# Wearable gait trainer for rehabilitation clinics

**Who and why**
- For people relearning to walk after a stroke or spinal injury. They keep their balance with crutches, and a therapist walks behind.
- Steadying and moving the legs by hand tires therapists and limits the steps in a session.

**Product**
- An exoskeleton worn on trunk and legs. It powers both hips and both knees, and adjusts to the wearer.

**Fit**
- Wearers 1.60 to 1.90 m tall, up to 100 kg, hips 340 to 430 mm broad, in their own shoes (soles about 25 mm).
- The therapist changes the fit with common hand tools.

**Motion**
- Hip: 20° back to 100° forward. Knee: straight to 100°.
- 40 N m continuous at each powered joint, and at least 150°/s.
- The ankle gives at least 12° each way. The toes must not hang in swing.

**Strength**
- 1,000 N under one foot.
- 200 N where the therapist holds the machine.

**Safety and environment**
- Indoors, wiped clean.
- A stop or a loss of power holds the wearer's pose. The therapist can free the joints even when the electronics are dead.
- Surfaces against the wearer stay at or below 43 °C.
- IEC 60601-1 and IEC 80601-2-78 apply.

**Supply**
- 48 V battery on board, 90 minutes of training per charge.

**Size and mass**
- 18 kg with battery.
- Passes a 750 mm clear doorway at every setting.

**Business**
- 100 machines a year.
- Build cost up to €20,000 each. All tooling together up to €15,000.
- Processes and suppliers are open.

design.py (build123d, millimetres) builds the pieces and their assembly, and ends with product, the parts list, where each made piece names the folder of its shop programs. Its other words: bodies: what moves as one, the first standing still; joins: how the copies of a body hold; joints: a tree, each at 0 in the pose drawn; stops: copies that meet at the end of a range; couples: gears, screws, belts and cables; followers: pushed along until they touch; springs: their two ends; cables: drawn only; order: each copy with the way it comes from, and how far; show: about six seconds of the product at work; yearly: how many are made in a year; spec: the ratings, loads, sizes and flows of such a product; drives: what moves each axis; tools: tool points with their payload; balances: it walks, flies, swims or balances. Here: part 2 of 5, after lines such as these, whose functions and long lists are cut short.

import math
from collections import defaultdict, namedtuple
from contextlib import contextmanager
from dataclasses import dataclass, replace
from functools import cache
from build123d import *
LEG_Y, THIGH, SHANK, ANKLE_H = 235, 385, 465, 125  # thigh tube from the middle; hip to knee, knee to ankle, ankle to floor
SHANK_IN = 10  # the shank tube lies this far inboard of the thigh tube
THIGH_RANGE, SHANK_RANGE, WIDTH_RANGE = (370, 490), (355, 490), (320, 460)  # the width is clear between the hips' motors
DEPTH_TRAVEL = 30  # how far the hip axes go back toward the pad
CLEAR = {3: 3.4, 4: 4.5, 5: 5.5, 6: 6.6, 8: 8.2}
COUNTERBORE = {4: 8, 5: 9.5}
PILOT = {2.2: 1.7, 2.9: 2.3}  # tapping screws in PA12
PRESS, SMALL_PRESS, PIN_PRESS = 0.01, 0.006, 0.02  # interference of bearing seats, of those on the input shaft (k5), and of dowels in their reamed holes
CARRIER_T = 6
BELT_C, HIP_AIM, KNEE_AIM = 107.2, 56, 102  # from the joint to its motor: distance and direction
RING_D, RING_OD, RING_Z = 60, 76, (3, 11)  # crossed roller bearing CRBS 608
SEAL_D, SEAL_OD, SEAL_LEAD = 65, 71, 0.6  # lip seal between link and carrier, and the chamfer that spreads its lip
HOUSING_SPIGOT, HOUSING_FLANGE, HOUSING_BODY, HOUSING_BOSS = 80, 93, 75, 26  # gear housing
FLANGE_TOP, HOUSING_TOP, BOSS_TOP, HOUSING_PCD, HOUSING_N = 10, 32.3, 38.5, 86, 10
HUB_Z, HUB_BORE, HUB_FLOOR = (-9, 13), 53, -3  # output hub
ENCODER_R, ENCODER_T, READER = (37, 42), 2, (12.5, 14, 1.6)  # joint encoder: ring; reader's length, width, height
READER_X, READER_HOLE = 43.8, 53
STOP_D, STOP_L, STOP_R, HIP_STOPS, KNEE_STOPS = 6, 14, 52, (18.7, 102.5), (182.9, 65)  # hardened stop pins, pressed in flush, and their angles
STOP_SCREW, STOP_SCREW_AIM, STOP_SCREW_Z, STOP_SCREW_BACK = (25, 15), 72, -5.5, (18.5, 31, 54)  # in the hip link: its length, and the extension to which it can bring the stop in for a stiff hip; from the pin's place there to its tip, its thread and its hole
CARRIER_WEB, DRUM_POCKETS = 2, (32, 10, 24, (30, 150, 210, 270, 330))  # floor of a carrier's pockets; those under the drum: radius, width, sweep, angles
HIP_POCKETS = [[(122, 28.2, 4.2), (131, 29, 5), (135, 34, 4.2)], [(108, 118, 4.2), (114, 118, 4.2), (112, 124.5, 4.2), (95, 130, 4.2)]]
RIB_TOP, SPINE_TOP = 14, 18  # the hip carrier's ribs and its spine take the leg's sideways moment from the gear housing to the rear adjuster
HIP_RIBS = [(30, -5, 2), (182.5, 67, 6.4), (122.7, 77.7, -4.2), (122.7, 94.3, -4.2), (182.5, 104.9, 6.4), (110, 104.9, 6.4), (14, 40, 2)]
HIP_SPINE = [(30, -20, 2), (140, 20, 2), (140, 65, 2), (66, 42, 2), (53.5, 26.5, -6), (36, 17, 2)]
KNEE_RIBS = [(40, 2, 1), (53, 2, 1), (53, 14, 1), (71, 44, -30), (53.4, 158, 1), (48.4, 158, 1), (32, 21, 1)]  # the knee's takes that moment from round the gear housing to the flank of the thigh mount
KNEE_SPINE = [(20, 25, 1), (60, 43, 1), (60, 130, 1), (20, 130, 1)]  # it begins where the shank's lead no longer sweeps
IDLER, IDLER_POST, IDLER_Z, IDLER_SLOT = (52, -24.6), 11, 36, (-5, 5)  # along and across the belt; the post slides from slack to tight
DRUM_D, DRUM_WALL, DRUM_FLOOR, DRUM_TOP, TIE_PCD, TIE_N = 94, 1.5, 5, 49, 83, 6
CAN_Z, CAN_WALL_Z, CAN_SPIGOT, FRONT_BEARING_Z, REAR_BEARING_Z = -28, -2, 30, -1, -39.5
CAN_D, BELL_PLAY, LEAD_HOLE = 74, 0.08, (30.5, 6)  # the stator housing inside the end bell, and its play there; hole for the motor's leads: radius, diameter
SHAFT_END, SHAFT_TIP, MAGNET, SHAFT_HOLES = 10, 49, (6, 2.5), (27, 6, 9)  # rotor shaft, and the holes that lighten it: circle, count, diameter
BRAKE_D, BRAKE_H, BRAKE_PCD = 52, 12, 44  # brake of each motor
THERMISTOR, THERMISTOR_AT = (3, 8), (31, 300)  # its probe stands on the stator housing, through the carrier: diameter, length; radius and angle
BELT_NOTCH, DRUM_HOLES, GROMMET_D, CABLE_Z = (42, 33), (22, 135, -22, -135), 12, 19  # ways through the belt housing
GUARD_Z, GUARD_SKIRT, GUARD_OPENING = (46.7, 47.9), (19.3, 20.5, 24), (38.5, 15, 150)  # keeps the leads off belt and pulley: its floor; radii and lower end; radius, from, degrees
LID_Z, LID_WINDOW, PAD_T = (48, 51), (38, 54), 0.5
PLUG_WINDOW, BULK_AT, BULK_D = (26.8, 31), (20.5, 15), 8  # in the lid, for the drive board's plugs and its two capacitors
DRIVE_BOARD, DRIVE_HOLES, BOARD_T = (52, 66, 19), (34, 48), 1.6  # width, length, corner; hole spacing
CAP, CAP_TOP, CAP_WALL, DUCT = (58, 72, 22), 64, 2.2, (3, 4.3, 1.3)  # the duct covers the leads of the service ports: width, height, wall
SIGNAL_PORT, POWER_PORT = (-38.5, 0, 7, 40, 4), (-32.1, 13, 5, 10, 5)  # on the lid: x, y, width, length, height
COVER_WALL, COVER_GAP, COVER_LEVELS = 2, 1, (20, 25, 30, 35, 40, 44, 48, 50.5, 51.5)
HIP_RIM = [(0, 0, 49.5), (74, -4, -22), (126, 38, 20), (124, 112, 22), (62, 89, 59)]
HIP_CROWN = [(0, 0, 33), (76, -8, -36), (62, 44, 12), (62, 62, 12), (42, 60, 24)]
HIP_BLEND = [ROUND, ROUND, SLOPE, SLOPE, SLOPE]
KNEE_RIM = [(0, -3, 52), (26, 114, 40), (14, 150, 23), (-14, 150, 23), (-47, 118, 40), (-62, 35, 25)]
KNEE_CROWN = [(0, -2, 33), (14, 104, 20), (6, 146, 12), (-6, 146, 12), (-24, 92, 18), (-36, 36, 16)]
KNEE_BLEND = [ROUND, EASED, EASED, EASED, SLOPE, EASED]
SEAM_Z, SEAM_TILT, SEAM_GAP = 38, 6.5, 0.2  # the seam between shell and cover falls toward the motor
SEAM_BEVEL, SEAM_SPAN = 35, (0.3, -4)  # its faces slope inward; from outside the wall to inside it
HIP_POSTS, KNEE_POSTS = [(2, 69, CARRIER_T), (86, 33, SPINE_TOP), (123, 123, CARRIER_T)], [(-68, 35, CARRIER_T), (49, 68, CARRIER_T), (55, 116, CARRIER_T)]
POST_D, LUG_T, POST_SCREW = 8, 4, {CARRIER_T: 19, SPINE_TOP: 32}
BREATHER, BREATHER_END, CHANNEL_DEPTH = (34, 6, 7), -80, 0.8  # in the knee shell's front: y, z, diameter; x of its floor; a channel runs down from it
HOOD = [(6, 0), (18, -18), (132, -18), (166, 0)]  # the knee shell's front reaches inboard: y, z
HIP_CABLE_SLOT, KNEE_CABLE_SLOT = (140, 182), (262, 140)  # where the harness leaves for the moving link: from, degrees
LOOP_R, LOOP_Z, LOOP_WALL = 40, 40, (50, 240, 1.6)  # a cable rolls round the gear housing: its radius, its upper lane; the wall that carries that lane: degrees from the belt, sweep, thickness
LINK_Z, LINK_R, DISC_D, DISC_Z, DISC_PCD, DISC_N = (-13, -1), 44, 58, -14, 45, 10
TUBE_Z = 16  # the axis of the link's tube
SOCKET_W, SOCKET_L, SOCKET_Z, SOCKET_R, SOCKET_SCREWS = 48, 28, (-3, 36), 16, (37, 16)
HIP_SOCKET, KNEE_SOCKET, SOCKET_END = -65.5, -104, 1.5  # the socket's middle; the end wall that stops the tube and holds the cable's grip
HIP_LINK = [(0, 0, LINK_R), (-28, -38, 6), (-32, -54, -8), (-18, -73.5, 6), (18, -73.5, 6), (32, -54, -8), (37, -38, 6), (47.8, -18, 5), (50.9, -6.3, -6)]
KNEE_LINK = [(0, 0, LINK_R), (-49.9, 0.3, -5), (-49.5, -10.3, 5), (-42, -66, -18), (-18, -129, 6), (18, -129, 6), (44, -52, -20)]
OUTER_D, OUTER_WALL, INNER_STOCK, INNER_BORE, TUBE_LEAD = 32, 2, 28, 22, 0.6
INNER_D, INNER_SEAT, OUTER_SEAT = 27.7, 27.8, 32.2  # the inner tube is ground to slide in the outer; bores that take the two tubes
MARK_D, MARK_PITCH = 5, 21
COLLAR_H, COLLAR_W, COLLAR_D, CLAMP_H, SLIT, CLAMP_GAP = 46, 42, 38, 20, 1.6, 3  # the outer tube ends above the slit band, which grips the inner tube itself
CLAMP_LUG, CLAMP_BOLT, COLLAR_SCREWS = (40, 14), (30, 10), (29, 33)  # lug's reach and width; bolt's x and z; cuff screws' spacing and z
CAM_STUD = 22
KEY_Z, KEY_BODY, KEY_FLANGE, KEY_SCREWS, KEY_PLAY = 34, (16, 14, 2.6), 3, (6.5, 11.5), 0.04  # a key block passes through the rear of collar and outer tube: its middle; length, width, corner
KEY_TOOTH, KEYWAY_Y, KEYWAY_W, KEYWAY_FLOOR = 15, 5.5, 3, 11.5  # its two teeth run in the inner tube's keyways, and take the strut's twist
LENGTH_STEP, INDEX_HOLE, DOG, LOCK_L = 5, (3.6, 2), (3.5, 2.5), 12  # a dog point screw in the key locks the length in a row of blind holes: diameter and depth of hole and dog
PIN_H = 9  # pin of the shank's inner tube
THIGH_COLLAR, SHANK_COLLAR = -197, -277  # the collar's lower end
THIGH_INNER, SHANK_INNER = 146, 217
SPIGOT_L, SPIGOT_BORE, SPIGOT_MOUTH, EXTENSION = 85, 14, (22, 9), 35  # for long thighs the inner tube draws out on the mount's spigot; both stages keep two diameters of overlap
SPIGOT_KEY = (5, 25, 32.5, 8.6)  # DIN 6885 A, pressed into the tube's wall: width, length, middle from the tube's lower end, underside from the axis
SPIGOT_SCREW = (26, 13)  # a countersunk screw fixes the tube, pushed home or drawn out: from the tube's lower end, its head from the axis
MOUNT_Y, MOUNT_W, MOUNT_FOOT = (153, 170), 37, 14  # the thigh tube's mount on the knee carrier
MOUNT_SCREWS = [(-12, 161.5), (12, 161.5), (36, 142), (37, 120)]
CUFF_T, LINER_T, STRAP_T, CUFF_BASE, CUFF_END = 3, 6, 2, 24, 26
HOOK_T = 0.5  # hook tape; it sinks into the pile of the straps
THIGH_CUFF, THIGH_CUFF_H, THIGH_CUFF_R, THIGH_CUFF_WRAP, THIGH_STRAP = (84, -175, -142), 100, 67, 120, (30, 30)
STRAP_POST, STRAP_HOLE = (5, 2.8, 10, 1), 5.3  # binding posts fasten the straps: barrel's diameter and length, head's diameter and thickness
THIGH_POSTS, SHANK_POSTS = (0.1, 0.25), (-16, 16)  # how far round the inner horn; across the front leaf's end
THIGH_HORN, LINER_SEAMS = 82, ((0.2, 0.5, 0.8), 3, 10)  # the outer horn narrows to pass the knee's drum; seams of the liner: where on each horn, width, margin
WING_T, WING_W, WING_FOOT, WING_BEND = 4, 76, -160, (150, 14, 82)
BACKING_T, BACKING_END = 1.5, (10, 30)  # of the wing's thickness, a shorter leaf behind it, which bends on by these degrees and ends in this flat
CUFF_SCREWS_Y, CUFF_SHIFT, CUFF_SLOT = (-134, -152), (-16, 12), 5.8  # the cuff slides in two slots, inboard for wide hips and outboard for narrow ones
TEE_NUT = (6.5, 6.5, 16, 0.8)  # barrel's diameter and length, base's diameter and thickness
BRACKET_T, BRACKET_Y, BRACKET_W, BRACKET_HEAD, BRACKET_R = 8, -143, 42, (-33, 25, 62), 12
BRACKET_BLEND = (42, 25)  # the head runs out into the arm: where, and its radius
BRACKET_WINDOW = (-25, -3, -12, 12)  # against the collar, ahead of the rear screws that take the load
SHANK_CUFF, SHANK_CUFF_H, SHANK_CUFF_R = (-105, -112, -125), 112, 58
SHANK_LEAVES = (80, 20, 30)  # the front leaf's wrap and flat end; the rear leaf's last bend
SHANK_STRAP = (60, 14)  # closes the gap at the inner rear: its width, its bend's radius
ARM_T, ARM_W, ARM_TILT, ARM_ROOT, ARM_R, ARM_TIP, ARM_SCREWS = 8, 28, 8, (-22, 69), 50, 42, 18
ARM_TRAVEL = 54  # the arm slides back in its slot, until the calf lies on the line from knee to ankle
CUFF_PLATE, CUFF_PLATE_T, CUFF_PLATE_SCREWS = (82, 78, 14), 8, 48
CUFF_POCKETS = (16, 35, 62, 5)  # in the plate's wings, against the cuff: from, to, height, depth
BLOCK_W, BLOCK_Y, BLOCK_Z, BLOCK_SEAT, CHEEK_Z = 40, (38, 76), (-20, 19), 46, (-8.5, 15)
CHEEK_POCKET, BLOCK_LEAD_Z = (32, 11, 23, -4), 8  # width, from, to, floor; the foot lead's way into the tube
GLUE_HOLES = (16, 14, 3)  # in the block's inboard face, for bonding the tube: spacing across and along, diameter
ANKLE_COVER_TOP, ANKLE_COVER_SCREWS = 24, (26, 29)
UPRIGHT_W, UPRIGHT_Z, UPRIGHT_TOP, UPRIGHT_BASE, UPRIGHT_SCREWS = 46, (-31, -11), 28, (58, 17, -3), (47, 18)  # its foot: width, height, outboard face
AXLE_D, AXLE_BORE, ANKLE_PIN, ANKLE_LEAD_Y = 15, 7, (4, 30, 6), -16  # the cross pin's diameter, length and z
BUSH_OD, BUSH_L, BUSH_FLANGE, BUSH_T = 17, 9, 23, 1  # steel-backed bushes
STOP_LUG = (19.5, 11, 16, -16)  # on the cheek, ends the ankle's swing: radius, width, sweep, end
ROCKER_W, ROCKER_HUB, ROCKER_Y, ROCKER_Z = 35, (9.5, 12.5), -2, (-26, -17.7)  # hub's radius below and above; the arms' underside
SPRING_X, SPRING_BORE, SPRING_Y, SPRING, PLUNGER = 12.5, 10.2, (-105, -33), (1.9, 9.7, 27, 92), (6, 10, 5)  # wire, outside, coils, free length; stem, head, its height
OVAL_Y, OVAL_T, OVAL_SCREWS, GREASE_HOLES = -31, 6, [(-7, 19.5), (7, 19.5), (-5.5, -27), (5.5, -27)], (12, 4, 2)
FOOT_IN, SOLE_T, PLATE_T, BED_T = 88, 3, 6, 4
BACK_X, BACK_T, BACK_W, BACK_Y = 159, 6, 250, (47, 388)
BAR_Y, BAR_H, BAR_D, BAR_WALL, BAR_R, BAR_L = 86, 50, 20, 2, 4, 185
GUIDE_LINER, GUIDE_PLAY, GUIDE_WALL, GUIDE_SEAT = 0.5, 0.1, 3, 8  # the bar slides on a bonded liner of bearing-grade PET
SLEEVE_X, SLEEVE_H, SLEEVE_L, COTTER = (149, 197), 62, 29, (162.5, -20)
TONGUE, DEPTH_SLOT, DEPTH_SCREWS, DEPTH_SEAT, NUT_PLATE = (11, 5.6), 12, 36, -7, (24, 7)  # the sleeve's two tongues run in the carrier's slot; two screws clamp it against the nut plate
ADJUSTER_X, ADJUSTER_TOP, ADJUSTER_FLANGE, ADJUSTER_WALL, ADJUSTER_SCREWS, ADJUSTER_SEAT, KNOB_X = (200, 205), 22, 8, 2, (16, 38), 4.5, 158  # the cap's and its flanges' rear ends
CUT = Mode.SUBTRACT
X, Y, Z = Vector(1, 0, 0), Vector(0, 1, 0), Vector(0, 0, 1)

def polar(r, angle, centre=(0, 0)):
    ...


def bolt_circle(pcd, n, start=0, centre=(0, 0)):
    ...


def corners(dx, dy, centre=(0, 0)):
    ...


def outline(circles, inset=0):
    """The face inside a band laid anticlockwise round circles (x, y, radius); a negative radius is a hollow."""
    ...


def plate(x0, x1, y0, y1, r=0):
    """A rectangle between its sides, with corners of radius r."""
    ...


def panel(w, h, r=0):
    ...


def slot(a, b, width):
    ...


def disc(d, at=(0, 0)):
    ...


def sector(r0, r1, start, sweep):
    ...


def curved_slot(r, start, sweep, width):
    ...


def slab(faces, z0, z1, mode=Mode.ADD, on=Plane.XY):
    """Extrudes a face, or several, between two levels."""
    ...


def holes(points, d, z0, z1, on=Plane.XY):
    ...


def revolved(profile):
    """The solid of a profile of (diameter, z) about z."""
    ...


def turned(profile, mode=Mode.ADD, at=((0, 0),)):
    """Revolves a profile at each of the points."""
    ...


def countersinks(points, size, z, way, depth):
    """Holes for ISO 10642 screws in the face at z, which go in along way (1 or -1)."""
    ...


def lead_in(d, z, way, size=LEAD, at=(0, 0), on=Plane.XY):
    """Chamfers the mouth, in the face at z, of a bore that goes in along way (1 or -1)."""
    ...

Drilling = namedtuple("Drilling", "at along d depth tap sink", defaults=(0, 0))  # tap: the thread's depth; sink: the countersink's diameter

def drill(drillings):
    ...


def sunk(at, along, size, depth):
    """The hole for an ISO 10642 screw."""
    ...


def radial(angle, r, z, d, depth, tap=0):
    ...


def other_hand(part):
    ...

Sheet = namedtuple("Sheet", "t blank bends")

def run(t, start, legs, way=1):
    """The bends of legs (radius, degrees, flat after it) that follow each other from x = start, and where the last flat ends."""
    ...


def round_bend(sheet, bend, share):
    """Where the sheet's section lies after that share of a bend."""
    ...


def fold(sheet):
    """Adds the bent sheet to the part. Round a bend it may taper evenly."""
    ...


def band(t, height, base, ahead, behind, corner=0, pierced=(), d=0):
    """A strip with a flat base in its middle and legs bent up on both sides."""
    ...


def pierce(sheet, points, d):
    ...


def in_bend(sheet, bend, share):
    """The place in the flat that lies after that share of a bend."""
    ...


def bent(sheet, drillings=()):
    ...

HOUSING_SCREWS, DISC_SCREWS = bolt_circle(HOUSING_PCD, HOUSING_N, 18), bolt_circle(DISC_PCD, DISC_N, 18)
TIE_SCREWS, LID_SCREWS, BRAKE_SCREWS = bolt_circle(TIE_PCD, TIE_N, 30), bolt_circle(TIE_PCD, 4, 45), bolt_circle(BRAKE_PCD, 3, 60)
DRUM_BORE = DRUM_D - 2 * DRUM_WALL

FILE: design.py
BELT_HOUSING = [(DRUM_BORE, DRUM_FLOOR), (DRUM_D, DRUM_FLOOR), (DRUM_D, DRUM_TOP), (DRUM_BORE, DRUM_TOP), (DRUM_BORE, GUARD_Z[0]), (DRUM_BORE - 2, GUARD_Z[0]), (DRUM_BORE - 2, GUARD_Z[0] - 1), (DRUM_BORE, GUARD_Z[0] - 2)]
DRUM_WAYS = [radial(a, DRUM_D / 2, CABLE_Z, GROMMET_D, 6) for a in DRUM_HOLES]


def make_belt_housing():
    with BuildPart() as housing:
        turned(BELT_HOUSING)
        slab(plate(0, DRUM_D, -BELT_NOTCH[0] / 2, BELT_NOTCH[0] / 2), BELT_NOTCH[1], DRUM_TOP, CUT)
        drill(DRUM_WAYS)
    return housing.part


def make_belt_guard():
    inner, outer, low = GUARD_SKIRT
    with BuildPart() as guard:  # it lies on the belt housing's ledge; plugs and leads hang behind its skirt
        slab(disc(DRUM_BORE - 0.5), *GUARD_Z)
        slab(sector(inner, outer, *GUARD_OPENING[1:]), low, GUARD_Z[0])
        slab(sector(outer, *GUARD_OPENING), *GUARD_Z, CUT)
        holes([(0, 0)], SHAFT_END + 2, *GUARD_Z)
        holes(LID_SCREWS, 3.6, *GUARD_Z)
        holes(corners(*DRIVE_HOLES)[:2], 5.5, *GUARD_Z)
    return guard.part


DRUM_LID = [(0, LID_Z[0]), (DRUM_BORE - 0.1, LID_Z[0]), (DRUM_BORE - 0.1, DRUM_TOP), (DRUM_D, DRUM_TOP), (DRUM_D, LID_Z[1]), (0, LID_Z[1])]
BOARD_Z = LID_Z[1] + PAD_T


def lid_window():
    with BuildSketch() as window:
        SlotOverall(*LID_WINDOW[::-1], rotation=90)
        add(plate(-PLUG_WINDOW[0] / 2, PLUG_WINDOW[0] / 2, 0, PLUG_WINDOW[1], 2.2))
        add([slot((s * BULK_AT[0], BULK_AT[1]), (0, 0), BULK_D + 1.5) for s in (-1, 1)])
    return window.sketch.face()


def make_drum_lid():
    with BuildPart() as lid:
        turned(DRUM_LID)
        slab(lid_window(), *LID_Z, CUT)
        holes(LID_SCREWS, CLEAR[3], *LID_Z)
        holes(corners(*DRIVE_HOLES), 2.4, *LID_Z)
    return lid.part


def thermal_pad_sheet():
    with BuildSketch() as blank:  # it is the cap's gasket too
        add(panel(*CAP))
        add([lid_window(), *(disc(2.4, p) for p in corners(*DRIVE_HOLES))], mode=CUT)
    return Sheet(PAD_T, blank.sketch.face(), [])


def make_thermal_pad():
    return bent(thermal_pad_sheet())


def make_drive_board():
    with BuildPart() as board:
        slab(panel(*DRIVE_BOARD), 0, BOARD_T)
        holes(corners(*DRIVE_HOLES), 2.7, 0, BOARD_T)
    return board.part


def make_actuator_cap():
    (width, height, wall), x, end = DUCT, POWER_PORT[0], POWER_PORT[1] - POWER_PORT[3] / 2
    with BuildPart() as cap:
        slab(panel(*CAP), BOARD_Z, CAP_TOP)
        fillet(cap.faces().sort_by(Axis.Z)[-1].edges(), 4)
        slab(plate(SIGNAL_PORT[0] + SIGNAL_PORT[2] / 2, 0, -width - wall, end), BOARD_Z, BOARD_Z + height + wall)
        slab(panel(CAP[0] - 2 * CAP_WALL, CAP[1] - 2 * CAP_WALL, CAP[2] - CAP_WALL), BOARD_Z, CAP_TOP - CAP_WALL, CUT)
        slab([plate(x - width / 2, x + width / 2, 0, end), plate(x - width / 2, 0, -width, width)], BOARD_Z, BOARD_Z + height, CUT)
        slab(plate(SIGNAL_PORT[0], x, -width, -1), BOARD_Z, BOARD_Z + width, CUT)
        slab(panel(CAP[0] - 16, CAP[1] - 16, CAP[2] - 8), CAP_TOP - 0.6, CAP_TOP, CUT)  # field for the label
        slab([disc(5.5, p) for p in corners(*DRIVE_HOLES)], BOARD_Z + BOARD_T, CAP_TOP - CAP_WALL)
        holes(corners(*DRIVE_HOLES), PILOT[2.2], BOARD_Z + BOARD_T, CAP_TOP - CAP_WALL)
    return cap.part


# ================================================================ carriers and links
def carrier(edge, aim, stops, posts, pockets, ribs):
    """Adds the plate that carries a joint's reducer and motor. ribs: the outline and top of each; each stands on the one before."""
    motor, along = polar(BELT_C, aim), Plane.XY.rotated((0, 0, aim))
    slab(edge, 0, CARRIER_T)
    room = edge - disc(HOUSING_FLANGE + 1) - disc(DRUM_D + 2, motor)
    for rib, top in ribs:
        slab(room := Compound(room.intersect(outline(rib))).face(), CARRIER_T, top)
    turned([(0, 0), (SEAL_OD, 0), (SEAL_OD, RING_Z[0]), (HOUSING_SPIGOT, RING_Z[0]), (HOUSING_SPIGOT, CARRIER_T), (0, CARRIER_T)], CUT)
    lead_in(SEAL_OD, 0, 1)
    holes(HOUSING_SCREWS, 3, 0, CARRIER_T, along)
    holes([motor], DRUM_D + 0.1, DRUM_FLOOR, CARRIER_T)
    holes([motor], CAN_SPIGOT, 0, CARRIER_T)
    holes(bolt_circle(TIE_PCD, TIE_N, 0, motor) + bolt_circle(TIE_PCD, 4, 45, motor) + bolt_circle(BRAKE_PCD, 3, 30, motor), 3, 0, CARRIER_T)
    holes([polar(LEAD_HOLE[0], 90, motor)], LEAD_HOLE[1], 0, CARRIER_T)
    holes([polar(*THERMISTOR_AT, motor)], THERMISTOR[0] + 0.1, 0, CARRIER_T)
    slab(plate(READER_X - READER[0] / 2 - 0.2, READER_HOLE + 4, -READER[1] / 2 - 0.2, READER[1] / 2 + 0.2, 2.2), 0, READER[2] + 0.1, CUT, along)
    holes([(READER_HOLE, 0)], LEAD_HOLE[1], 0, SPINE_TOP, along)
    slab(slot(*((IDLER[0], IDLER[1] + end) for end in IDLER_SLOT), CLEAR[4]), 0, SPINE_TOP, CUT, along)
    holes([polar(STOP_R, a) for a in stops], STOP_D - PIN_PRESS, 0, SPINE_TOP)
    holes([p[:2] for p in posts], CLEAR[3], 0, SPINE_TOP)
    r, width, sweep, angles = DRUM_POCKETS
    slab([*map(outline, pockets), *(curved_slot(r, a - sweep / 2, sweep, width).moved(Pos(*motor)) for a in angles)], CARRIER_WEB, CARRIER_T, CUT)


BAR_Z = BACK_T + GUIDE_LINER + GUIDE_PLAY  # the width bar's front, on the back plate
BAR_X = BACK_X + BAR_Z + BAR_D / 2
CAP_MIDDLE = (SLEEVE_X[0] + ADJUSTER_X[0]) / 2
CAP_SCREWS, KNOB_Z = corners(*ADJUSTER_SCREWS, (CAP_MIDDLE, 0)), CARRIER_T + NUT_PLATE[1] / 2
KNOB_WAY = [Drilling((KNOB_X, BAR_Y + SLEEVE_H / 2, KNOB_Z), (0, -1, 0), CLEAR[5], (SLEEVE_H - NUT_PLATE[0]) / 2 + 2)]  # the thumb screw passes the upper rib


@cache
def make_left_hip_carrier():
    joint, hollow, low, high, motor = [(x, y, r - COVER_WALL - COVER_GAP) for x, y, r in HIP_RIM]
    y0, y1, x = BAR_Y - SLEEVE_H / 2, BAR_Y + SLEEVE_H / 2, ADJUSTER_X[1]
    tail = [(148, y0 - 5, -5), (x - 4, y0 + 4, 4), (x - 4, y1 - 4, 4), (148, y1 + 5, -5)]
    with BuildPart() as part:
        carrier(outline([joint, hollow, low, *tail, high, motor]), HIP_AIM, HIP_STOPS, HIP_POSTS, HIP_POCKETS, [(HIP_RIBS, RIB_TOP), (HIP_SPINE, SPINE_TOP)])
        slab(plate(SLEEVE_X[0] - DEPTH_TRAVEL, SLEEVE_X[1], BAR_Y - DEPTH_SLOT / 2, BAR_Y + DEPTH_SLOT / 2, 2.2), 0, CARRIER_T, CUT)  # its ends are the stops
        holes([(x, BAR_Y + y) for x, y in CAP_SCREWS], 4, 0, RIB_TOP)
        drill(KNOB_WAY)
    return part.part


def make_right_hip_carrier():
    return other_hand(make_left_hip_carrier())


ROUND_HOUSING, ROUND_DRUM, ROUND_POST = (0, 0, -HOUSING_FLANGE / 2 - 1.5), (*polar(BELT_C, KNEE_AIM), -DRUM_D / 2 - 2), (*KNEE_POSTS[0][:2], -POST_D / 2 - 2)
KNEE_POCKETS = [[(-51.5, 12, 4.2), ROUND_HOUSING, (-26, 49, 4.2), ROUND_DRUM, (-30, 158, 3), (-47, 118, 34.5), (-77.3, 45.4, 4.2), ROUND_POST, (-72.5, 24, 4.2), (-63, 12, 4.2)],
                [(19.5, 70, 4.2), (31.5, 70, 4.2), (35.5, 104, 4.2), (31, 104, 4.2), ROUND_DRUM], [(50.5, 78.5, 4.2), (53.7, 105.5, 4.2)]]  # in front, and on each side of the spine


@cache
def make_left_knee_carrier():
    with BuildPart() as part:
        carrier(outline(KNEE_RIM, COVER_WALL + COVER_GAP), KNEE_AIM, KNEE_STOPS, KNEE_POSTS, KNEE_POCKETS, [(KNEE_RIBS, RIB_TOP), (KNEE_SPINE, SPINE_TOP)])
        countersinks(MOUNT_SCREWS, 5, 0, 1, CARRIER_T)
    return part.part


def make_right_knee_carrier():
    return other_hand(make_left_knee_carrier())


def link(edge, socket):
    """Adds the lever that is screwed to a joint's hub and carries the next tube."""
    slab(outline(edge), *LINK_Z)
    slab(disc(DISC_D), DISC_Z, LINK_Z[0])
    holes([(0, 0)], 30, DISC_Z, DISC_Z + 0.6)
    turned([(0, LINK_Z[1]), (SEAL_D, LINK_Z[1]), (SEAL_D, RING_Z[0] - SEAL_LEAD), (SEAL_D - 2 * SEAL_LEAD, RING_Z[0]), (0, RING_Z[0])])  # clamps the bearing's inner ring; the seal runs on it
    holes([(0, 0)], RING_D + 0.03, HUB_Z[0], RING_Z[0])
    turned([(2 * r, z) for r, z in corners(ENCODER_R[1] - ENCODER_R[0] + 0.2, ENCODER_T, (sum(ENCODER_R) / 2, LINK_Z[1] - ENCODER_T / 2))], CUT)
    countersinks(DISC_SCREWS, 4, DISC_Z, 1, HUB_Z[0] - DISC_Z)
    slab(plate(-60, 60, socket - SOCKET_L / 2 - 0.05, socket + SOCKET_L / 2 + 0.05), SOCKET_Z[0], LINK_Z[1], CUT)
    countersinks(corners(*SOCKET_SCREWS, (0, socket)), 5, LINK_Z[0], 1, 12)
    holes([(0, socket)], 4, *LINK_Z)
    holes([(0, socket)], COUNTERBORE[4], LINK_Z[0], LINK_Z[0] + 4.5)


def behind_stop(back):
    """A point on the stop screw's axis."""
    return (*polar(-back, STOP_SCREW_AIM, polar(STOP_R, HIP_STOPS[0] - STOP_SCREW[1])), STOP_SCREW_Z)


STOP_WAY = (*polar(1, STOP_SCREW_AIM), 0)
STOP_HOLES = [Drilling(behind_stop(STOP_SCREW_BACK[2]), STOP_WAY, CLEAR[5], STOP_SCREW_BACK[2] - STOP_SCREW_BACK[1]), Drilling(behind_stop(STOP_SCREW_BACK[1]), STOP_WAY, 5, 20, 18)]


@cache
def make_left_hip_link():
    with BuildPart() as part:
        link(HIP_LINK, HIP_SOCKET)
        drill(STOP_HOLES)
    return part.part


def make_right_hip_link():
    return other_hand(make_left_hip_link())


@cache
def make_left_knee_link():
    with BuildPart() as part:
        link(KNEE_LINK, KNEE_SOCKET)
        holes([polar(s * ARM_SCREWS / 2, ARM_TILT, (0, KNEE_SOCKET)) for s in (-1, 1)], 5, *LINK_Z)
    return part.part


def make_right_knee_link():
    return other_hand(make_left_knee_link())


# ================================================================ joint covers
def skin(rim, crown, blends, inset, bottom):
    """The solid body of a module's covers, or with an inset the room inside them."""
    sections = [outline([tuple(u + (v - u) * blend[k] for u, v in zip(a, b)) for a, b, blend in zip(rim, crown, blends)], inset).moved(Pos(0, 0, z - inset)) for k, z in enumerate(COVER_LEVELS)]
    with BuildPart() as body:
        loft(sections)
        slab(outline(rim, inset), bottom, COVER_LEVELS[0] - inset)
    return body.part


@cache
def hollow(body):
    with BuildPart() as part:
        add(body(0))
        add(body(COVER_WALL), mode=CUT)
    return part.part


@cache
def above_seam(body, aim, count=120):
    """All that lies on the cover's side of the seam. The bevel gives shell and cover a blunt edge where their wall is nearly level."""
    seam, rise = Rot(0, 0, aim) * Pos(0, 0, SEAM_Z) * Rot(0, SEAM_TILT, 0), math.tan(math.radians(SEAM_BEVEL))
    cut = Compound(body(0).moved(seam.inverse()).intersect(panel(600, 600))).face()
    points = cut.outer_wire().positions([k / count for k in range(count)])
    outward = [(after - before).cross(cut.normal_at()).normalized() for before, after in zip(points[-1:] + points, points[1:] + points[:1])]
    with BuildPart() as room:
        loft([Face(Wire([Edge.make_spline([p + (n + Z * rise) * out for p, n in zip(points, outward)], periodic=True, parameters=list(range(count + 1)))])) for out in SEAM_SPAN], ruled=True)
        slab(panel(600, 600), SEAM_SPAN[0] * rise, 100)
    return room.part.moved(seam)


def casing(body, cover_side, aim, posts, upper):
    """Adds a module's shell, or its cover: the casing on one side of the seam, with the lugs or posts that the same screws clamp."""
    rim = body(COVER_WALL / 2).faces().sort_by(Axis.Z)[0].outer_wire()
    add(hollow(body))
    add(cover_side.moved(Pos(0, 0, SEAM_GAP * upper)), mode=Mode.INTERSECT if upper else CUT)
    if upper:
        add(body(COVER_WALL / 2).intersect(Compound([Solid.make_cylinder(POST_D / 2, 60).moved(Pos(x, y, z + LUG_T)) for x, y, z in posts])).solids())
    else:
        for *p, z in posts:
            wall = rim.closest_points(Vertex(*p, rim.center().Z))[0]
            slab(slot(p, polar(POST_D / 2 - 0.5, math.degrees(math.atan2(p[1] - wall.Y, p[0] - wall.X)), (wall.X, wall.Y)), POST_D), z, z + LUG_T)
    for x, y, z in posts:
        holes([(x, y)], PILOT[2.9] if upper else CLEAR[3], z, POST_SCREW[z] + 2)
    holes([polar(BELT_C, aim)], DRUM_D + 1, CARRIER_T, 60)


def loop_wall(body, start):
    """Adds the wall, hung from a cover, that carries the gear housing's round on up, so that the rolling cable keeps off the pulley."""
    wall = Solid.extrude(sector(HOUSING_BODY / 2 - LOOP_WALL[2], HOUSING_BODY / 2, start, LOOP_WALL[1]), (0, 0, 30)).moved(Pos(0, 0, HOUSING_TOP + 0.5))
    add(body(COVER_WALL / 2).intersect(wall).solids())


@cache
def hip_skin(inset):
    return skin(HIP_RIM, HIP_CROWN, HIP_BLEND, inset, -1 if inset else 0)


@cache
def make_left_hip_shell():
    with BuildPart() as shell:
        casing(hip_skin, above_seam(hip_skin, HIP_AIM), HIP_AIM, HIP_POSTS, False)
        slab(plate(140, 150, BAR_Y - SLEEVE_H / 2 - 6, BAR_Y + SLEEVE_H / 2 + 6), 0, CARRIER_T + 0.4, CUT)  # the carrier's tail
        slab(plate(140, 150, BAR_Y - SLEEVE_H / 2 - 3, BAR_Y + SLEEVE_H / 2), 0, RIB_TOP + 0.4, CUT)  # its ribs, and the nut plate
        slab(plate(140, 150, BAR_Y - 4, BAR_Y + 4), 0, SEAM_Z, CUT)  # the harness; the notch is open to the seam
        slab(sector(44, 52, *HIP_CABLE_SLOT), TUBE_Z - 2.7, CABLE_Z + 1.3, CUT)
    return shell.part


def make_right_hip_shell():
    return other_hand(make_left_hip_shell())


@cache
def make_left_hip_cover():
    with BuildPart() as cover:
        casing(hip_skin, above_seam(hip_skin, HIP_AIM), HIP_AIM, HIP_POSTS, True)
        loop_wall(hip_skin, HIP_AIM + LOOP_WALL[0])
    return cover.part


def make_right_hip_cover():
    return other_hand(make_left_hip_cover())


MOUNT_Z = TUBE_Z + SHANK_IN  # the thigh tube's axis in the knee module


def mount_face(width, z0):
    """The thigh mount's section, seen along the tube."""
    return outline([(-width / 2 + 0.5, z0 + 0.5, 0.5), (width / 2 - 0.5, z0 + 0.5, 0.5), (0, MOUNT_Z, width / 2)])


@cache
def knee_body(inset):
    return skin(KNEE_RIM, KNEE_CROWN, KNEE_BLEND, inset, HOOD[1][1] - bool(inset))


@cache
def knee_skin(inset):
    with BuildPart() as body:
        add(knee_body(inset))
        slab(mount_face(MOUNT_W + 6 - 2 * inset, 12), -MOUNT_Y[1] - 2.9 + inset, -MOUNT_Y[0] + 14, on=Plane.XZ)  # nose over the thigh tube's mount
    return body.part


@cache
def make_left_knee_shell():
    with BuildPart() as shell:
        casing(knee_skin, above_seam(knee_body, KNEE_AIM), KNEE_AIM, KNEE_POSTS, False)
        slab(plate(-20, 90, -70, 190), HOOD[1][1], 0, CUT)
        slab(Face(Wire.make_polygon([(-70, 0), *HOOD, (190, 0), (190, -30), (-70, -30)])), -100, -19, CUT, Plane.YZ)
        holes([(0, MOUNT_Z)], INNER_D + 1, -180, -MOUNT_Y[1], Plane.XZ)
        y, z, d = BREATHER
        r = d / 2 + COVER_WALL
        slab((plate(-95, BREATHER_END + COVER_WALL, y - r, y + r) & outline(KNEE_RIM, COVER_WALL / 2)).face(), CARRIER_T, z + r)  # carries the lug over the breather
        holes([(y, z)], d, -95, BREATHER_END, Plane.YZ)
        slab(plate(-100, -12, -70, y) - outline(KNEE_RIM, CHANNEL_DEPTH), z - d / 2, z + d / 2, CUT)
        slab(sector(46, 70, *KNEE_CABLE_SLOT), TUBE_Z - 1.8, CABLE_Z + 1.3, CUT)
    return shell.part


def make_right_knee_shell():
    return other_hand(make_left_knee_shell())


@cache
def make_left_knee_cover():
    with BuildPart() as cover:
        casing(knee_skin, above_seam(knee_body, KNEE_AIM), KNEE_AIM, KNEE_POSTS, True)
        loop_wall(knee_skin, KNEE_AIM - sum(LOOP_WALL[:2]))
        slab(slot((0, MOUNT_Z), (0, 0), INNER_D + 1), -180, -MOUNT_Y[1], CUT, Plane.XZ)
    return cover.part


def make_right_knee_cover():
    return other_hand(make_left_knee_cover())


# ================================================================ struts
SOCKET_HOLES = [Drilling((x, y, SOCKET_Z[0]), (0, 0, 1), 5, 13, 11.5) for x, y in corners(*SOCKET_SCREWS)] + [Drilling((0, 0, SOCKET_Z[0]), (0, 0, 1), 4.1, 6)]


def make_tube_socket():
    x, r = SOCKET_W / 2, SOCKET_R
    with BuildPart() as socket:
        slab(outline([(-x + 1, SOCKET_Z[0] + 1, 1), (x - 1, SOCKET_Z[0] + 1, 1), (x - r, SOCKET_Z[1] - r, r), (r - x, SOCKET_Z[1] - r, r)]), -SOCKET_L / 2, SOCKET_L / 2, on=Plane.XZ)
        holes([(0, TUBE_Z)], OUTER_SEAT, SOCKET_END - SOCKET_L / 2, SOCKET_L / 2, Plane.XZ)
        lead_in(OUTER_SEAT, SOCKET_L / 2, -1, at=(0, TUBE_Z), on=Plane.XZ)
        holes([(0, TUBE_Z)], GROMMET_D, -SOCKET_L / 2, 0, Plane.XZ)
        drill(SOCKET_HOLES)
    return socket.part


TUBE_SEAT = SOCKET_L / 2 - SOCKET_END  # the outer tube's upper end, over the socket's middle
COLLAR_SEAT = CLAMP_H + SLIT  # its lower end, in the collar
THIGH_OUTER, SHANK_OUTER = HIP_SOCKET + TUBE_SEAT - THIGH_COLLAR - COLLAR_SEAT, KNEE_SOCKET + TUBE_SEAT - SHANK_COLLAR - COLLAR_SEAT
REAR = Plane((0, 0, 0), (0, 0, 1), (1, 0, 0))  # a strut, seen from behind: x runs up the tube


def tube_profile(d, bore, z0, z1, lead=TUBE_LEAD):
    """A tube's section, with a lead-in inside and outside at both ends."""
    c = TUBE_LEAD
    return [(bore + 2 * c, z0), (d - 2 * lead, z0), (d, z0 + lead), (d, z1 - lead), (d - 2 * lead, z1), (bore + 2 * c, z1), (bore, z1 - c), (bore, z0 + c)]


def key_window(z):
    return panel(*KEY_BODY).moved(Pos(z, 0))


def outer_tube_holes(length):
    """The holes of the pin, and the row through which the length is read. z = 0 is the tube's upper end."""
    marks = [z - SOCKET_END for z in range(SOCKET_L + 5, int(length + COLLAR_SEAT - COLLAR_H), MARK_PITCH)]
    return [*(radial(a, OUTER_D / 2, -TUBE_SEAT, 4.1, 4) for a in (90, 270)), *(radial(180, OUTER_D / 2, -z, MARK_D, 4) for z in marks)]

def outer_tube(length):
    with BuildPart() as tube:
        turned(tube_profile(OUTER_D, OUTER_D - 2 * OUTER_WALL, -length, 0))
        slab(key_window(KEY_Z - COLLAR_SEAT - length), 0, OUTER_D, CUT, REAR)
        drill(outer_tube_holes(length))
    return tube.part


def make_thigh_outer_tube():
    return outer_tube(THIGH_OUTER)


def make_shank_outer_tube():
    return outer_tube(SHANK_OUTER)


THIGH_SLIDE = (THIGH_RANGE[0], THIGH_RANGE[1] - EXTENSION)  # what the collar sets
THIGH_STEPS = [length - MOUNT_Y[1] + THIGH_COLLAR + KEY_Z for length in range(THIGH_SLIDE[0], THIGH_SLIDE[1] + 1, LENGTH_STEP)]  # the index holes, from the tube's lower end
SHANK_STEPS = [length - BLOCK_SEAT + SHANK_COLLAR + KEY_Z for length in range(SHANK_RANGE[0], SHANK_RANGE[1] + 1, LENGTH_STEP)]
THIGH_TUBE_HOLES = [radial(a, INNER_D / 2, SPIGOT_SCREW[0], CLEAR[4], 5)._replace(sink=2.24 * 4 + INNER_D - 2 * SPIGOT_SCREW[1]) for a in (90, 270)]  # one tube serves both legs
SHANK_TUBE_HOLES = [radial(a, INNER_D / 2, PIN_H, 4.1, 5) for a in (90, 270)]


def keyways(start, end, play=0):
    """What the key's teeth sweep as its middle goes from start to end. The ends of the tube's keyways are the stops."""
    reach = (KEY_TOOTH - KEYWAY_W) / 2
    return [slot((start - reach, y), (end + reach, y), KEYWAY_W - play) for y in (-KEYWAY_Y, KEYWAY_Y)]


def spigot_key_face(travel=0, play=0):
    width, length, middle, _ = SPIGOT_KEY
    return slot((middle - (length - width) / 2, 0), (middle + (length - width) / 2 + travel, 0), width + play)


def inner_tube(length, steps, drillings):
    """Adds a sliding tube."""
    turned(tube_profile(INNER_D, INNER_BORE, 0, length))
    slab(keyways(steps[0], steps[-1]), KEYWAY_FLOOR, INNER_D, CUT, REAR)
    holes([(z, 0) for z in steps], INDEX_HOLE[0], INNER_D / 2 - INDEX_HOLE[1], INNER_D, REAR)
    drill(drillings)


def make_thigh_inner_tube():
    with BuildPart() as tube:
        inner_tube(THIGH_INNER, THIGH_STEPS, THIGH_TUBE_HOLES)
        slab(spigot_key_face(play=-PIN_PRESS), -INNER_D, 0, CUT, REAR)
    return tube.part


def make_shank_inner_tube():
    with BuildPart() as tube:
        inner_tube(SHANK_INNER, SHANK_STEPS, SHANK_TUBE_HOLES)
    return tube.part


def make_spigot_key():
    with BuildPart() as key:
        slab(spigot_key_face(), -SPIGOT_KEY[3] - SPIGOT_KEY[0], -SPIGOT_KEY[3], on=REAR)
    return key.part


KEY_EARS, KEY_TOP = [(s * KEY_SCREWS[0], s * KEY_SCREWS[1]) for s in (1, -1)], COLLAR_W / 2 + KEY_FLANGE
COLLAR_HOLES = [*(Drilling((COLLAR_W / 2, -v, KEY_Z + u), (-1, 0, 0), 3, 7.5, 6.5) for u, v in KEY_EARS), Drilling((CLAMP_BOLT[0], -CLAMP_LUG[1] / 2, CLAMP_BOLT[1]), (0, 1, 0), CLEAR[5], CLAMP_LUG[1]),
                *(Drilling((i * COLLAR_SCREWS[0] / 2, j * COLLAR_W / 2, COLLAR_SCREWS[1]), (0, -j, 0), 5, 10.5, 9.2) for i in (-1, 1) for j in (-1, 1))]


@cache
def collar_body():
    x, y = CLAMP_LUG[0], CLAMP_LUG[1] / 2
    with BuildPart() as collar:
        slab(outline([(0, 0, COLLAR_D / 2), (20.5, -y - 3.5, -3.5), (x - 4, 4 - y, 4), (x - 4, y - 4, 4), (20.5, y + 3.5, -3.5)]), 0, COLLAR_SEAT)
        slab(panel(COLLAR_W, COLLAR_W, 3), COLLAR_SEAT, COLLAR_H)
        holes([(0, 0)], INNER_SEAT, 0, COLLAR_SEAT)
        holes([(0, 0)], OUTER_SEAT, COLLAR_SEAT, COLLAR_H)
        lead_in(INNER_SEAT, 0, 1)
        lead_in(OUTER_SEAT, COLLAR_H, -1)
    return collar.part


def make_length_collar():
    with BuildPart() as collar:  # its upper ring is closed, and is bonded and keyed to the outer tube
        add(collar_body())
        slab(plate(0, 50, -30, 30), CLAMP_H, COLLAR_SEAT, CUT)  # frees the clamping band
        slab(plate(0, 50, -CLAMP_GAP / 2, CLAMP_GAP / 2), 0, CLAMP_H, CUT)
        slab(key_window(KEY_Z), 0, COLLAR_W, CUT, REAR)
        drill(COLLAR_HOLES)
    return collar.part


def make_strut_key():
    length, width, r = KEY_BODY
    body, u, v = panel(length - KEY_PLAY, width - KEY_PLAY, r), length / 2 - r, width / 2 - r
    with BuildPart() as key:  # z runs out from the strut's axis
        slab(keyways(0, 0, KEY_PLAY), KEYWAY_FLOOR + 0.05, OUTER_D / 2)
        slab(body, 0, KEY_TOP, Mode.INTERSECT)
        slab(body, INNER_STOCK / 2, COLLAR_W / 2)
        slab(outline([(*KEY_EARS[0], 4.2), (-u, v, r + 1), (*KEY_EARS[1], 4.2), (u, -v, r + 1)]), COLLAR_W / 2, KEY_TOP)
        holes([(0, 0)], 5, 0, KEY_TOP)
        countersinks(KEY_EARS, 3, KEY_TOP, -1, KEY_FLANGE)
    return key.part


def make_lock_screw():
    with BuildPart() as screw:
        turned([(0, -LOCK_L), (DOG[0], -LOCK_L), (DOG[0], DOG[1] - LOCK_L), (5, DOG[1] + 0.5 - LOCK_L), (5, 0), (0, 0)])
        socket(2.5, 0, 3)
    return screw.part


def make_cam_lever():
    with BuildPart() as lever:  # z = 0 bears on the collar's lug; the blade lies along the collar
        turned([(0, -CAM_STUD), (5, -CAM_STUD), (5, 0), (12, 0), (12, 2.5), (0, 2.5)])
        slab(disc(11, (0, 7)), -4.5, 4.5, on=Plane.XZ)
        slab(outline([(0, 8, 3.5), (-24, 14.6, 1.6), (-38, 14.2, 1.4), (-27, -32, -44.6)]), -4, 4, on=Plane.XZ)
    return lever.part


MOUNT_HOLES = [Drilling((x, y, CARRIER_T), (0, 0, 1), 5, *((8.7, 7.4) if y > MOUNT_Y[0] else (11.5, 10))) for x, y in MOUNT_SCREWS]
SPIGOT_D, SPIGOT_TOP = INNER_BORE - 0.05, MOUNT_Y[1] + SPIGOT_L
SPIGOT = [(SPIGOT_BORE, MOUNT_Y[1]), (SPIGOT_D + 2 * TUBE_LEAD, MOUNT_Y[1]), (SPIGOT_D, MOUNT_Y[1] + TUBE_LEAD), (SPIGOT_D, SPIGOT_TOP - TUBE_LEAD), (SPIGOT_D - 2 * TUBE_LEAD, SPIGOT_TOP), (SPIGOT_BORE + 4, SPIGOT_TOP), (SPIGOT_BORE, SPIGOT_TOP - 2)]


SPIGOT_HOLES = [Drilling((0, MOUNT_Y[1] + SPIGOT_SCREW[0] + out, MOUNT_Z + SPIGOT_D / 2 + 0.2), (0, 0, -1), 4, 7.5, 6, 5.6) for out in (0, EXTENSION)]
SPIGOT_FRONT, SPIGOT_FLOOR = Plane((0, MOUNT_Y[1], MOUNT_Z), (0, 1, 0), (-1, 0, 0)), SPIGOT_KEY[3] - 0.1


def spigot_keyway():
    """Its ends are the stops."""
    return spigot_key_face(EXTENSION, KEY_PLAY)


@cache
def mount_block():
    x, (y0, y1) = MOUNT_W / 2, MOUNT_Y
    with BuildPart() as block:
        slab(outline([(1 - x, y0 + 1, 1), (-3, 134.5, -18), (35, 118, 7), (38, 143, 7), (x, y1 - 1, 1), (1 - x, y1 - 1, 1)]), CARRIER_T, MOUNT_FOOT)
        slab(mount_face(MOUNT_W, CARRIER_T), -y1, -y0, on=Plane.XZ)
    return block.part


@cache
def make_left_thigh_mount():
    with BuildPart() as mount:  # block and spigot are one piece
        add(mount_block())
        add(revolved(SPIGOT).moved(Pos(0, 0, MOUNT_Z) * Rot(-90, 0, 0)))
        holes([(0, MOUNT_Z)], SPIGOT_BORE, -MOUNT_Y[1], -MOUNT_Y[0], Plane.XZ)
        holes([(0, MOUNT_Z)], SPIGOT_MOUTH[0], -MOUNT_Y[0] - SPIGOT_MOUTH[1], -MOUNT_Y[0], Plane.XZ)  # room for the harness to turn
        slab(spigot_keyway(), SPIGOT_FLOOR, SPIGOT_D, CUT, SPIGOT_FRONT)
        drill(MOUNT_HOLES + SPIGOT_HOLES)
    return mount.part


def make_right_thigh_mount():
    return other_hand(make_left_thigh_mount())


# ================================================================ cuffs
CUFF_HOLES = [(0, y - THIGH_CUFF[1]) for y in CUFF_SCREWS_Y]


def seam_lines(sheet):
    """The thigh liner's seams: the bend, the share of it, the place in the flat, and the seam's length."""
    for bend in sheet.bends:
        for share in LINER_SEAMS[0]:
            yield bend, share, in_bend(sheet, bend, share), THIGH_CUFF_H - (THIGH_CUFF_H - THIGH_HORN) * share * (bend[0] > 0) - 2 * LINER_SEAMS[2]


def thigh_band(t, r):
    """A layer of the thigh cuff; x runs toward its outer horn."""
    legs, y, horn, corner = [(r, THIGH_CUFF_WRAP, CUFF_END)], THIGH_CUFF_H / 2, THIGH_HORN / 2, 20
    (outer, x1), (inner, x0) = run(t, CUFF_BASE / 2, legs), run(t, -CUFF_BASE / 2, legs, -1)
    half = [(x0, y), (CUFF_BASE / 2, y), (x1 - CUFF_END, horn), (x1, horn)]
    with BuildSketch() as blank:
        Polygon(*[(x, -y) for x, y in half], *half[::-1], align=None)
        fillet(blank.vertices().filter_by(lambda v: abs(v.X) > x1 - 1), corner)
    return Sheet(t, blank.sketch.face(), outer + inner)


def post_holes(sheet, shares, d):
    """The binding posts' holes in the bend that lies round the inner horn."""
    places = [round_bend(sheet, sheet.bends[1], share) for share in shares]
    return [Drilling(tuple((place * Pos(0, 0, -1)).position), tuple(Plane(place).z_dir), d, sheet.t + 2) for place in places]


def thigh_cuff_sheet():
    sheet = pierce(thigh_band(CUFF_T, THIGH_CUFF_R), [(x, s * y) for x, y in CUFF_HOLES for s in (-1, 1)], CLEAR[6])  # one cuff serves both legs
    return pierce(sheet, [(in_bend(sheet, sheet.bends[1], share), 0) for share in THIGH_POSTS], STRAP_HOLE)


def make_thigh_cuff():
    return bent(sheet := thigh_cuff_sheet(), post_holes(sheet, THIGH_POSTS, STRAP_HOLE))


def thigh_liner_sheet():
    sheet = thigh_band(LINER_T, THIGH_CUFF_R - LINER_T)
    with BuildSketch() as blank:
        add(sheet.blank)
        add([slot((x, -length / 2), (x, length / 2), LINER_SEAMS[1]) for *_, x, length in seam_lines(sheet)], mode=CUT)
    return sheet._replace(blank=blank.sketch.face())


def make_thigh_liner():
    sheet = thigh_liner_sheet()
    with BuildPart() as liner:
        fold(sheet)
        for bend, share, _, length in seam_lines(sheet):
            slab(slot((0, -length / 2), (0, length / 2), LINER_SEAMS[1]), -1, LINER_T + 1, CUT, Plane(round_bend(sheet, bend, share)))
    return liner.part


def make_hook_tape(width, base, legs):
    """A length of tape, as it lies stuck on a curved face."""
    return bent(band(HOOK_T, width, base, legs, []))


THIGH_HOOKS = (THIGH_STRAP[0] - 2, CUFF_BASE - 4, [(THIGH_CUFF_R + CUFF_T, THIGH_CUFF_WRAP, CUFF_END - 2)])


def make_tee_nut():
    barrel, length, base, t = TEE_NUT
    with BuildPart() as nut:
        turned([(5, t), (base, t), (base, 0), (barrel, 0), (barrel, -length), (5, -length)])
    return nut.part


def make_strap_post():
    barrel, length, head, t = STRAP_POST
    with BuildPart() as post:
        turned([(4, t), (head - t, t), (head, t / 2), (head, 0), (barrel, 0), (barrel, -length), (4, -length)])
    return post.part


def make_strap_screw(length):
    head, t = STRAP_POST[2:]
    with BuildPart() as screw:
        turned([*shank(4, length), (4, 0), (head, 0), (head, t / 2), (head - t, t), (0, t)])
        socket(2, t, 1.6)
    return screw.part


def thigh_strap_front():
    """Half the width of the strap's free span, and how far it lies in front of the cuff's back."""
    r, a, small = THIGH_CUFF_R + CUFF_T, math.radians(THIGH_CUFF_WRAP), THIGH_STRAP[1]
    return CUFF_BASE / 2 + (r - small) * math.sin(a) + CUFF_END * math.cos(a), r * (1 - math.cos(a)) + CUFF_END * math.sin(a) + small * (1 + math.cos(a))


def thigh_strap_sheet():
    legs = [(THIGH_STRAP[1], 180 - THIGH_CUFF_WRAP, CUFF_END), (THIGH_CUFF_R + CUFF_T, THIGH_CUFF_WRAP, CUFF_BASE / 2 - 1)]
    sheet = band(STRAP_T, THIGH_STRAP[0], 2 * thigh_strap_front()[0], legs, legs)
    return pierce(sheet, [(in_bend(sheet, sheet.bends[1], 1 - share), 0) for share in THIGH_POSTS], CLEAR[4])


def make_thigh_strap():
    return bent(sheet := thigh_strap_sheet(), post_holes(sheet, [1 - share for share in THIGH_POSTS], CLEAR[4]))


def wing_leaf(t, bend, corner):
    bends, top = run(t, 40, [bend])
    y = WING_W / 2
    blank = outline([(5, 5 - y, 5), (top - corner, corner - y, corner), (top - corner, y - corner, corner), (5, y - 5, 5)])  # x runs up the wing
    return pierce(Sheet(t, blank, bends), [(y - WING_FOOT, 0) for y in CUFF_SCREWS_Y], CLEAR[6])


def seat_wing_sheet():
    return wing_leaf(WING_T - BACKING_T, (WING_BEND[0] + BACKING_T, *WING_BEND[1:]), 22)


def make_seat_wing():
    return bent(seat_wing_sheet())


def wing_backing_sheet():
    return wing_leaf(BACKING_T, (WING_BEND[0], WING_BEND[1] + BACKING_END[0], BACKING_END[1]), 8)


def make_wing_backing():
    return bent(wing_backing_sheet())


def thigh_bracket_form():
    corner = THIGH_CUFF[0] + WING_T - BRACKET_R
    bends, end = run(BRACKET_T, corner, [(BRACKET_R, 90, -THIGH_CUFF[2] - CUFF_SHIFT[0] + 12 - COLLAR_W / 2 - BRACKET_T - BRACKET_R)])
    (x0, x1, tall), (runout, blend), y = BRACKET_HEAD, BRACKET_BLEND, BRACKET_W / 2
    half = [(x0 + 6, tall / 2 - 6, 6), (x1 - 6, tall / 2 - 6, 6), (runout, y + blend, -blend), (end - 8, y - 8, 8)]
    with BuildSketch() as blank:
        add(outline([(x, -y, r) for x, y, r in half] + half[::-1]))
        add(plate(*BRACKET_WINDOW, 5), mode=CUT)
        add([slot((end - 12.3, y - BRACKET_Y), (end - 11.7 + CUFF_SHIFT[0] - CUFF_SHIFT[1], y - BRACKET_Y), CUFF_SLOT) for y in CUFF_SCREWS_Y], mode=CUT)  # their ends are the stops
    return Sheet(BRACKET_T, blank.sketch.face(), bends)


BRACKET_HOLES = [sunk((x, y, BRACKET_T), (0, 0, -1), 5, BRACKET_T) for x, y in corners(COLLAR_SCREWS[0], 2 * (BRACKET_Y - THIGH_COLLAR - COLLAR_SCREWS[1]))]  # one bracket serves both legs


def make_thigh_bracket():
    return bent(thigh_bracket_form(), BRACKET_HOLES)  # milled to this shape: 7075 would crack in so tight a bend


PLATE_SCREWS = [(0, s * CUFF_PLATE_SCREWS / 2) for s in (-1, 1)]


def shank_band(t, r, d):
    return band(t, SHANK_CUFF_H, CUFF_BASE, [(r, *SHANK_LEAVES[:2])], [(r, 180, CUFF_BASE), (r, SHANK_LEAVES[2], CUFF_END)], 19, PLATE_SCREWS, d)


LEAF_MIDDLE = run(CUFF_T, CUFF_BASE / 2, [(SHANK_CUFF_R, SHANK_LEAVES[0], SHANK_LEAVES[1] / 2)])[1]  # of the front leaf's flat end


def shank_cuff_sheet():
    return pierce(shank_band(CUFF_T, SHANK_CUFF_R, CLEAR[5]), [(LEAF_MIDDLE, y) for y in SHANK_POSTS], STRAP_HOLE)


def make_shank_cuff():
    return bent(shank_cuff_sheet())


def shank_liner_sheet():
    return shank_band(LINER_T, SHANK_CUFF_R - LINER_T, 16)


def make_shank_liner():
    return bent(shank_liner_sheet())


SHANK_HOOKS = (SHANK_STRAP[0] - 2, CUFF_BASE, [(SHANK_CUFF_R + CUFF_T, SHANK_LEAVES[2], CUFF_END - 2)])


def shank_strap_sheet():
    """It lies on the rear leaf's hook tape, crosses the gap, and is screwed to the front leaf, under the liner."""
    (wrap, flat, last), r, small = SHANK_LEAVES, SHANK_CUFF_R, SHANK_STRAP[1]
    between = 180 - wrap - last
    sine, cosine = math.sin(math.radians(between)), math.cos(math.radians(between))
    rear, front = (r - (r + CUFF_T) * cosine - STRAP_T) / sine, (r + CUFF_T - (r - STRAP_T) * cosine) / sine  # from the end of each leaf's bend to where their flats would meet
    corner = small * math.tan(math.radians(between / 2))
    legs = [(r + CUFF_T, last, rear - corner), (small, between, front - corner)]
    return band(STRAP_T, SHANK_STRAP[0], CUFF_BASE, legs, [], 8, [(run(STRAP_T, CUFF_BASE / 2, legs)[1] - flat / 2, y) for y in SHANK_POSTS], CLEAR[4])


def make_shank_strap():
    return bent(shank_strap_sheet())


def shank_arm_sheet():
    bends, end = run(ARM_T, ARM_ROOT[1], [(ARM_R, 90, ARM_TIP)])
    return Sheet(ARM_T, plate(ARM_ROOT[0], end, -ARM_W / 2, ARM_W / 2, 8), bends)


def arm_slot():
    """Its ends are the stops."""
    return slot((0.3 - ARM_SCREWS / 2, 0), (ARM_SCREWS / 2 + ARM_TRAVEL - 0.3, 0), CUFF_SLOT)


ARM_FACE = LINK_Z[0] - TUBE_Z - SHANK_IN  # the knee link's inboard face, from the thigh tube's axis
ARM_REACH = (ARM_ROOT[1] + ARM_R, ARM_FACE - SHANK_CUFF[2])  # where the arm meets the cuff plate
ARM_HOLES = [Drilling((ARM_REACH[0] + ARM_T, 0, ARM_REACH[1]), (-1, 0, 0), CLEAR[6], ARM_T)]


def make_shank_arm():
    with BuildPart() as arm:
        fold(shank_arm_sheet())
        slab(arm_slot(), 0, ARM_T, CUT)
        drill(ARM_HOLES)
    return arm.part


def cuff_boss():
    """The face on the cuff plate that the arm's tip is screwed to, in the cuff's coordinates."""
    x, y = polar(ARM_REACH[0], 180 + ARM_TILT, (0, KNEE_SOCKET))
    return Pos(0, y - SHANK_CUFF[1], x - SHANK_CUFF[0]) * Rot(180 - ARM_TILT, 0, 0)


def make_cuff_plate():
    legs, middle, (x0, x1, height, depth) = [(SHANK_CUFF_R + CUFF_T, 40, 2)], -6, CUFF_POCKETS
    with BuildPart() as pockets:
        add(bent(band(depth, SHANK_CUFF_H, CUFF_BASE, legs, legs)).moved(Pos(0, 0, -depth)))
        slab([plate(*sorted((s * x0, s * x1)), middle - height / 2, middle + height / 2, 6) for s in (-1, 1)], -10, 30, Mode.INTERSECT)
    with BuildPart() as part:
        add(bent(band(CUFF_PLATE_T, SHANK_CUFF_H, CUFF_BASE, legs, legs)).moved(Pos(0, 0, -CUFF_PLATE_T)))
        slab(panel(*CUFF_PLATE).moved(Pos(0, middle)), -10, 30, Mode.INTERSECT)
        add(pockets.part, mode=CUT)
        slab(panel(24, ARM_W, 8), -10.5, 0, on=Plane(cuff_boss()))
        holes([(0, 0)], 7, -10, 0, Plane(cuff_boss()))
        holes(PLATE_SCREWS, 6, 1 - CUFF_PLATE_T, 0)
    return part.part


# ================================================================ ankle
SPRING_Z, FOOT_TOP = sum(UPRIGHT_Z) / 2, SOLE_T + PLATE_T - ANKLE_H
BLOCK_HOLES = [Drilling((0, BLOCK_SEAT, BLOCK_LEAD_Z), (0, -1, 0), 5, 16), Drilling((0, BLOCK_SEAT + PIN_H, BLOCK_Z[0]), (0, 0, 1), 4, 10, 8), Drilling((-BLOCK_W / 2, 0, ANKLE_PIN[2]), (1, 0, 0), ANKLE_PIN[0], BLOCK_W),
               *(Drilling((*p, BLOCK_Z[0]), (0, 0, 1), GLUE_HOLES[2], 11) for p in corners(*GLUE_HOLES[:2], (0, (BLOCK_SEAT + BLOCK_Y[1]) / 2)))]
COVER_PINS = [(s * ANKLE_COVER_SCREWS[0] / 2, ANKLE_COVER_SCREWS[1]) for s in (-1, 1)]


def cheek_face(top):
    return outline([(0, 0, BLOCK_W / 2), (BLOCK_W / 2 - 1, top - 1, 1), (1 - BLOCK_W / 2, top - 1, 1)])


def stop_face(swing=0, play=0):
    r, width, sweep, _ = STOP_LUG
    return curved_slot(r, 90 - sweep / 2 - swing, sweep + 2 * swing, width + play)


def make_ankle_block():
    width, y0, y1, floor = CHEEK_POCKET
    with BuildPart() as block:
        slab(plate(-BLOCK_W / 2, BLOCK_W / 2, *BLOCK_Y), *BLOCK_Z)
        slab(cheek_face(BLOCK_Y[1] - 1), *CHEEK_Z)
        slab(stop_face(), STOP_LUG[3], CHEEK_Z[0])
        holes([(0, 0)], INNER_SEAT, -BLOCK_Y[1], -BLOCK_SEAT, Plane.XZ)
        lead_in(INNER_SEAT, -BLOCK_Y[1], 1, on=Plane.XZ)
        slab([plate(-width / 2, width / 2, y0, y1, 4), plate(-width / 4, width / 4, y0, BLOCK_Y[0] - 3, 4)], floor, CHEEK_Z[1], CUT)
        holes([(0, 0)], AXLE_D, *CHEEK_Z)
        lead_in(AXLE_D, CHEEK_Z[0], 1)
        holes([(0, ANKLE_LEAD_Y)], LEAD_HOLE[1], *CHEEK_Z)
        holes(COVER_PINS, CLEAR[3], *CHEEK_Z)
        holes(COVER_PINS, 6.5, CHEEK_Z[0], CHEEK_Z[1] - 10)
        drill(BLOCK_HOLES)
    return block.part


def make_ankle_cover():
    with BuildPart() as cover:
        slab(cheek_face(BLOCK_Y[0] - 0.3), CHEEK_Z[1], ANKLE_COVER_TOP)
        chamfer(cover.faces().sort_by(Axis.Z)[-1].edges(), 0.8)
        slab(outline([(0, ANKLE_LEAD_Y + 6, 8), (0, BLOCK_Y[0] - 12, 8)]), CHEEK_Z[1], ANKLE_COVER_TOP - COVER_WALL, CUT)  # the foot lead passes over the axle
        holes(COVER_PINS, PILOT[2.9], CHEEK_Z[1], ANKLE_COVER_TOP - 2)
    return cover.part


SPRING_SEAT = SPRING_Y[1] + PLUNGER[2]  # the plungers' heads rest here
ROCKER_MIDDLE, BUSH_Z = sum(ROCKER_Z) / 2, (UPRIGHT_Z[0] - OVAL_T + BUSH_L, CHEEK_Z[0] - BUSH_T)  # the faces that the two bushes' flanges lie on
UPRIGHT_FEET = corners(*UPRIGHT_SCREWS, (0, (UPRIGHT_Z[0] + UPRIGHT_BASE[2]) / 2))
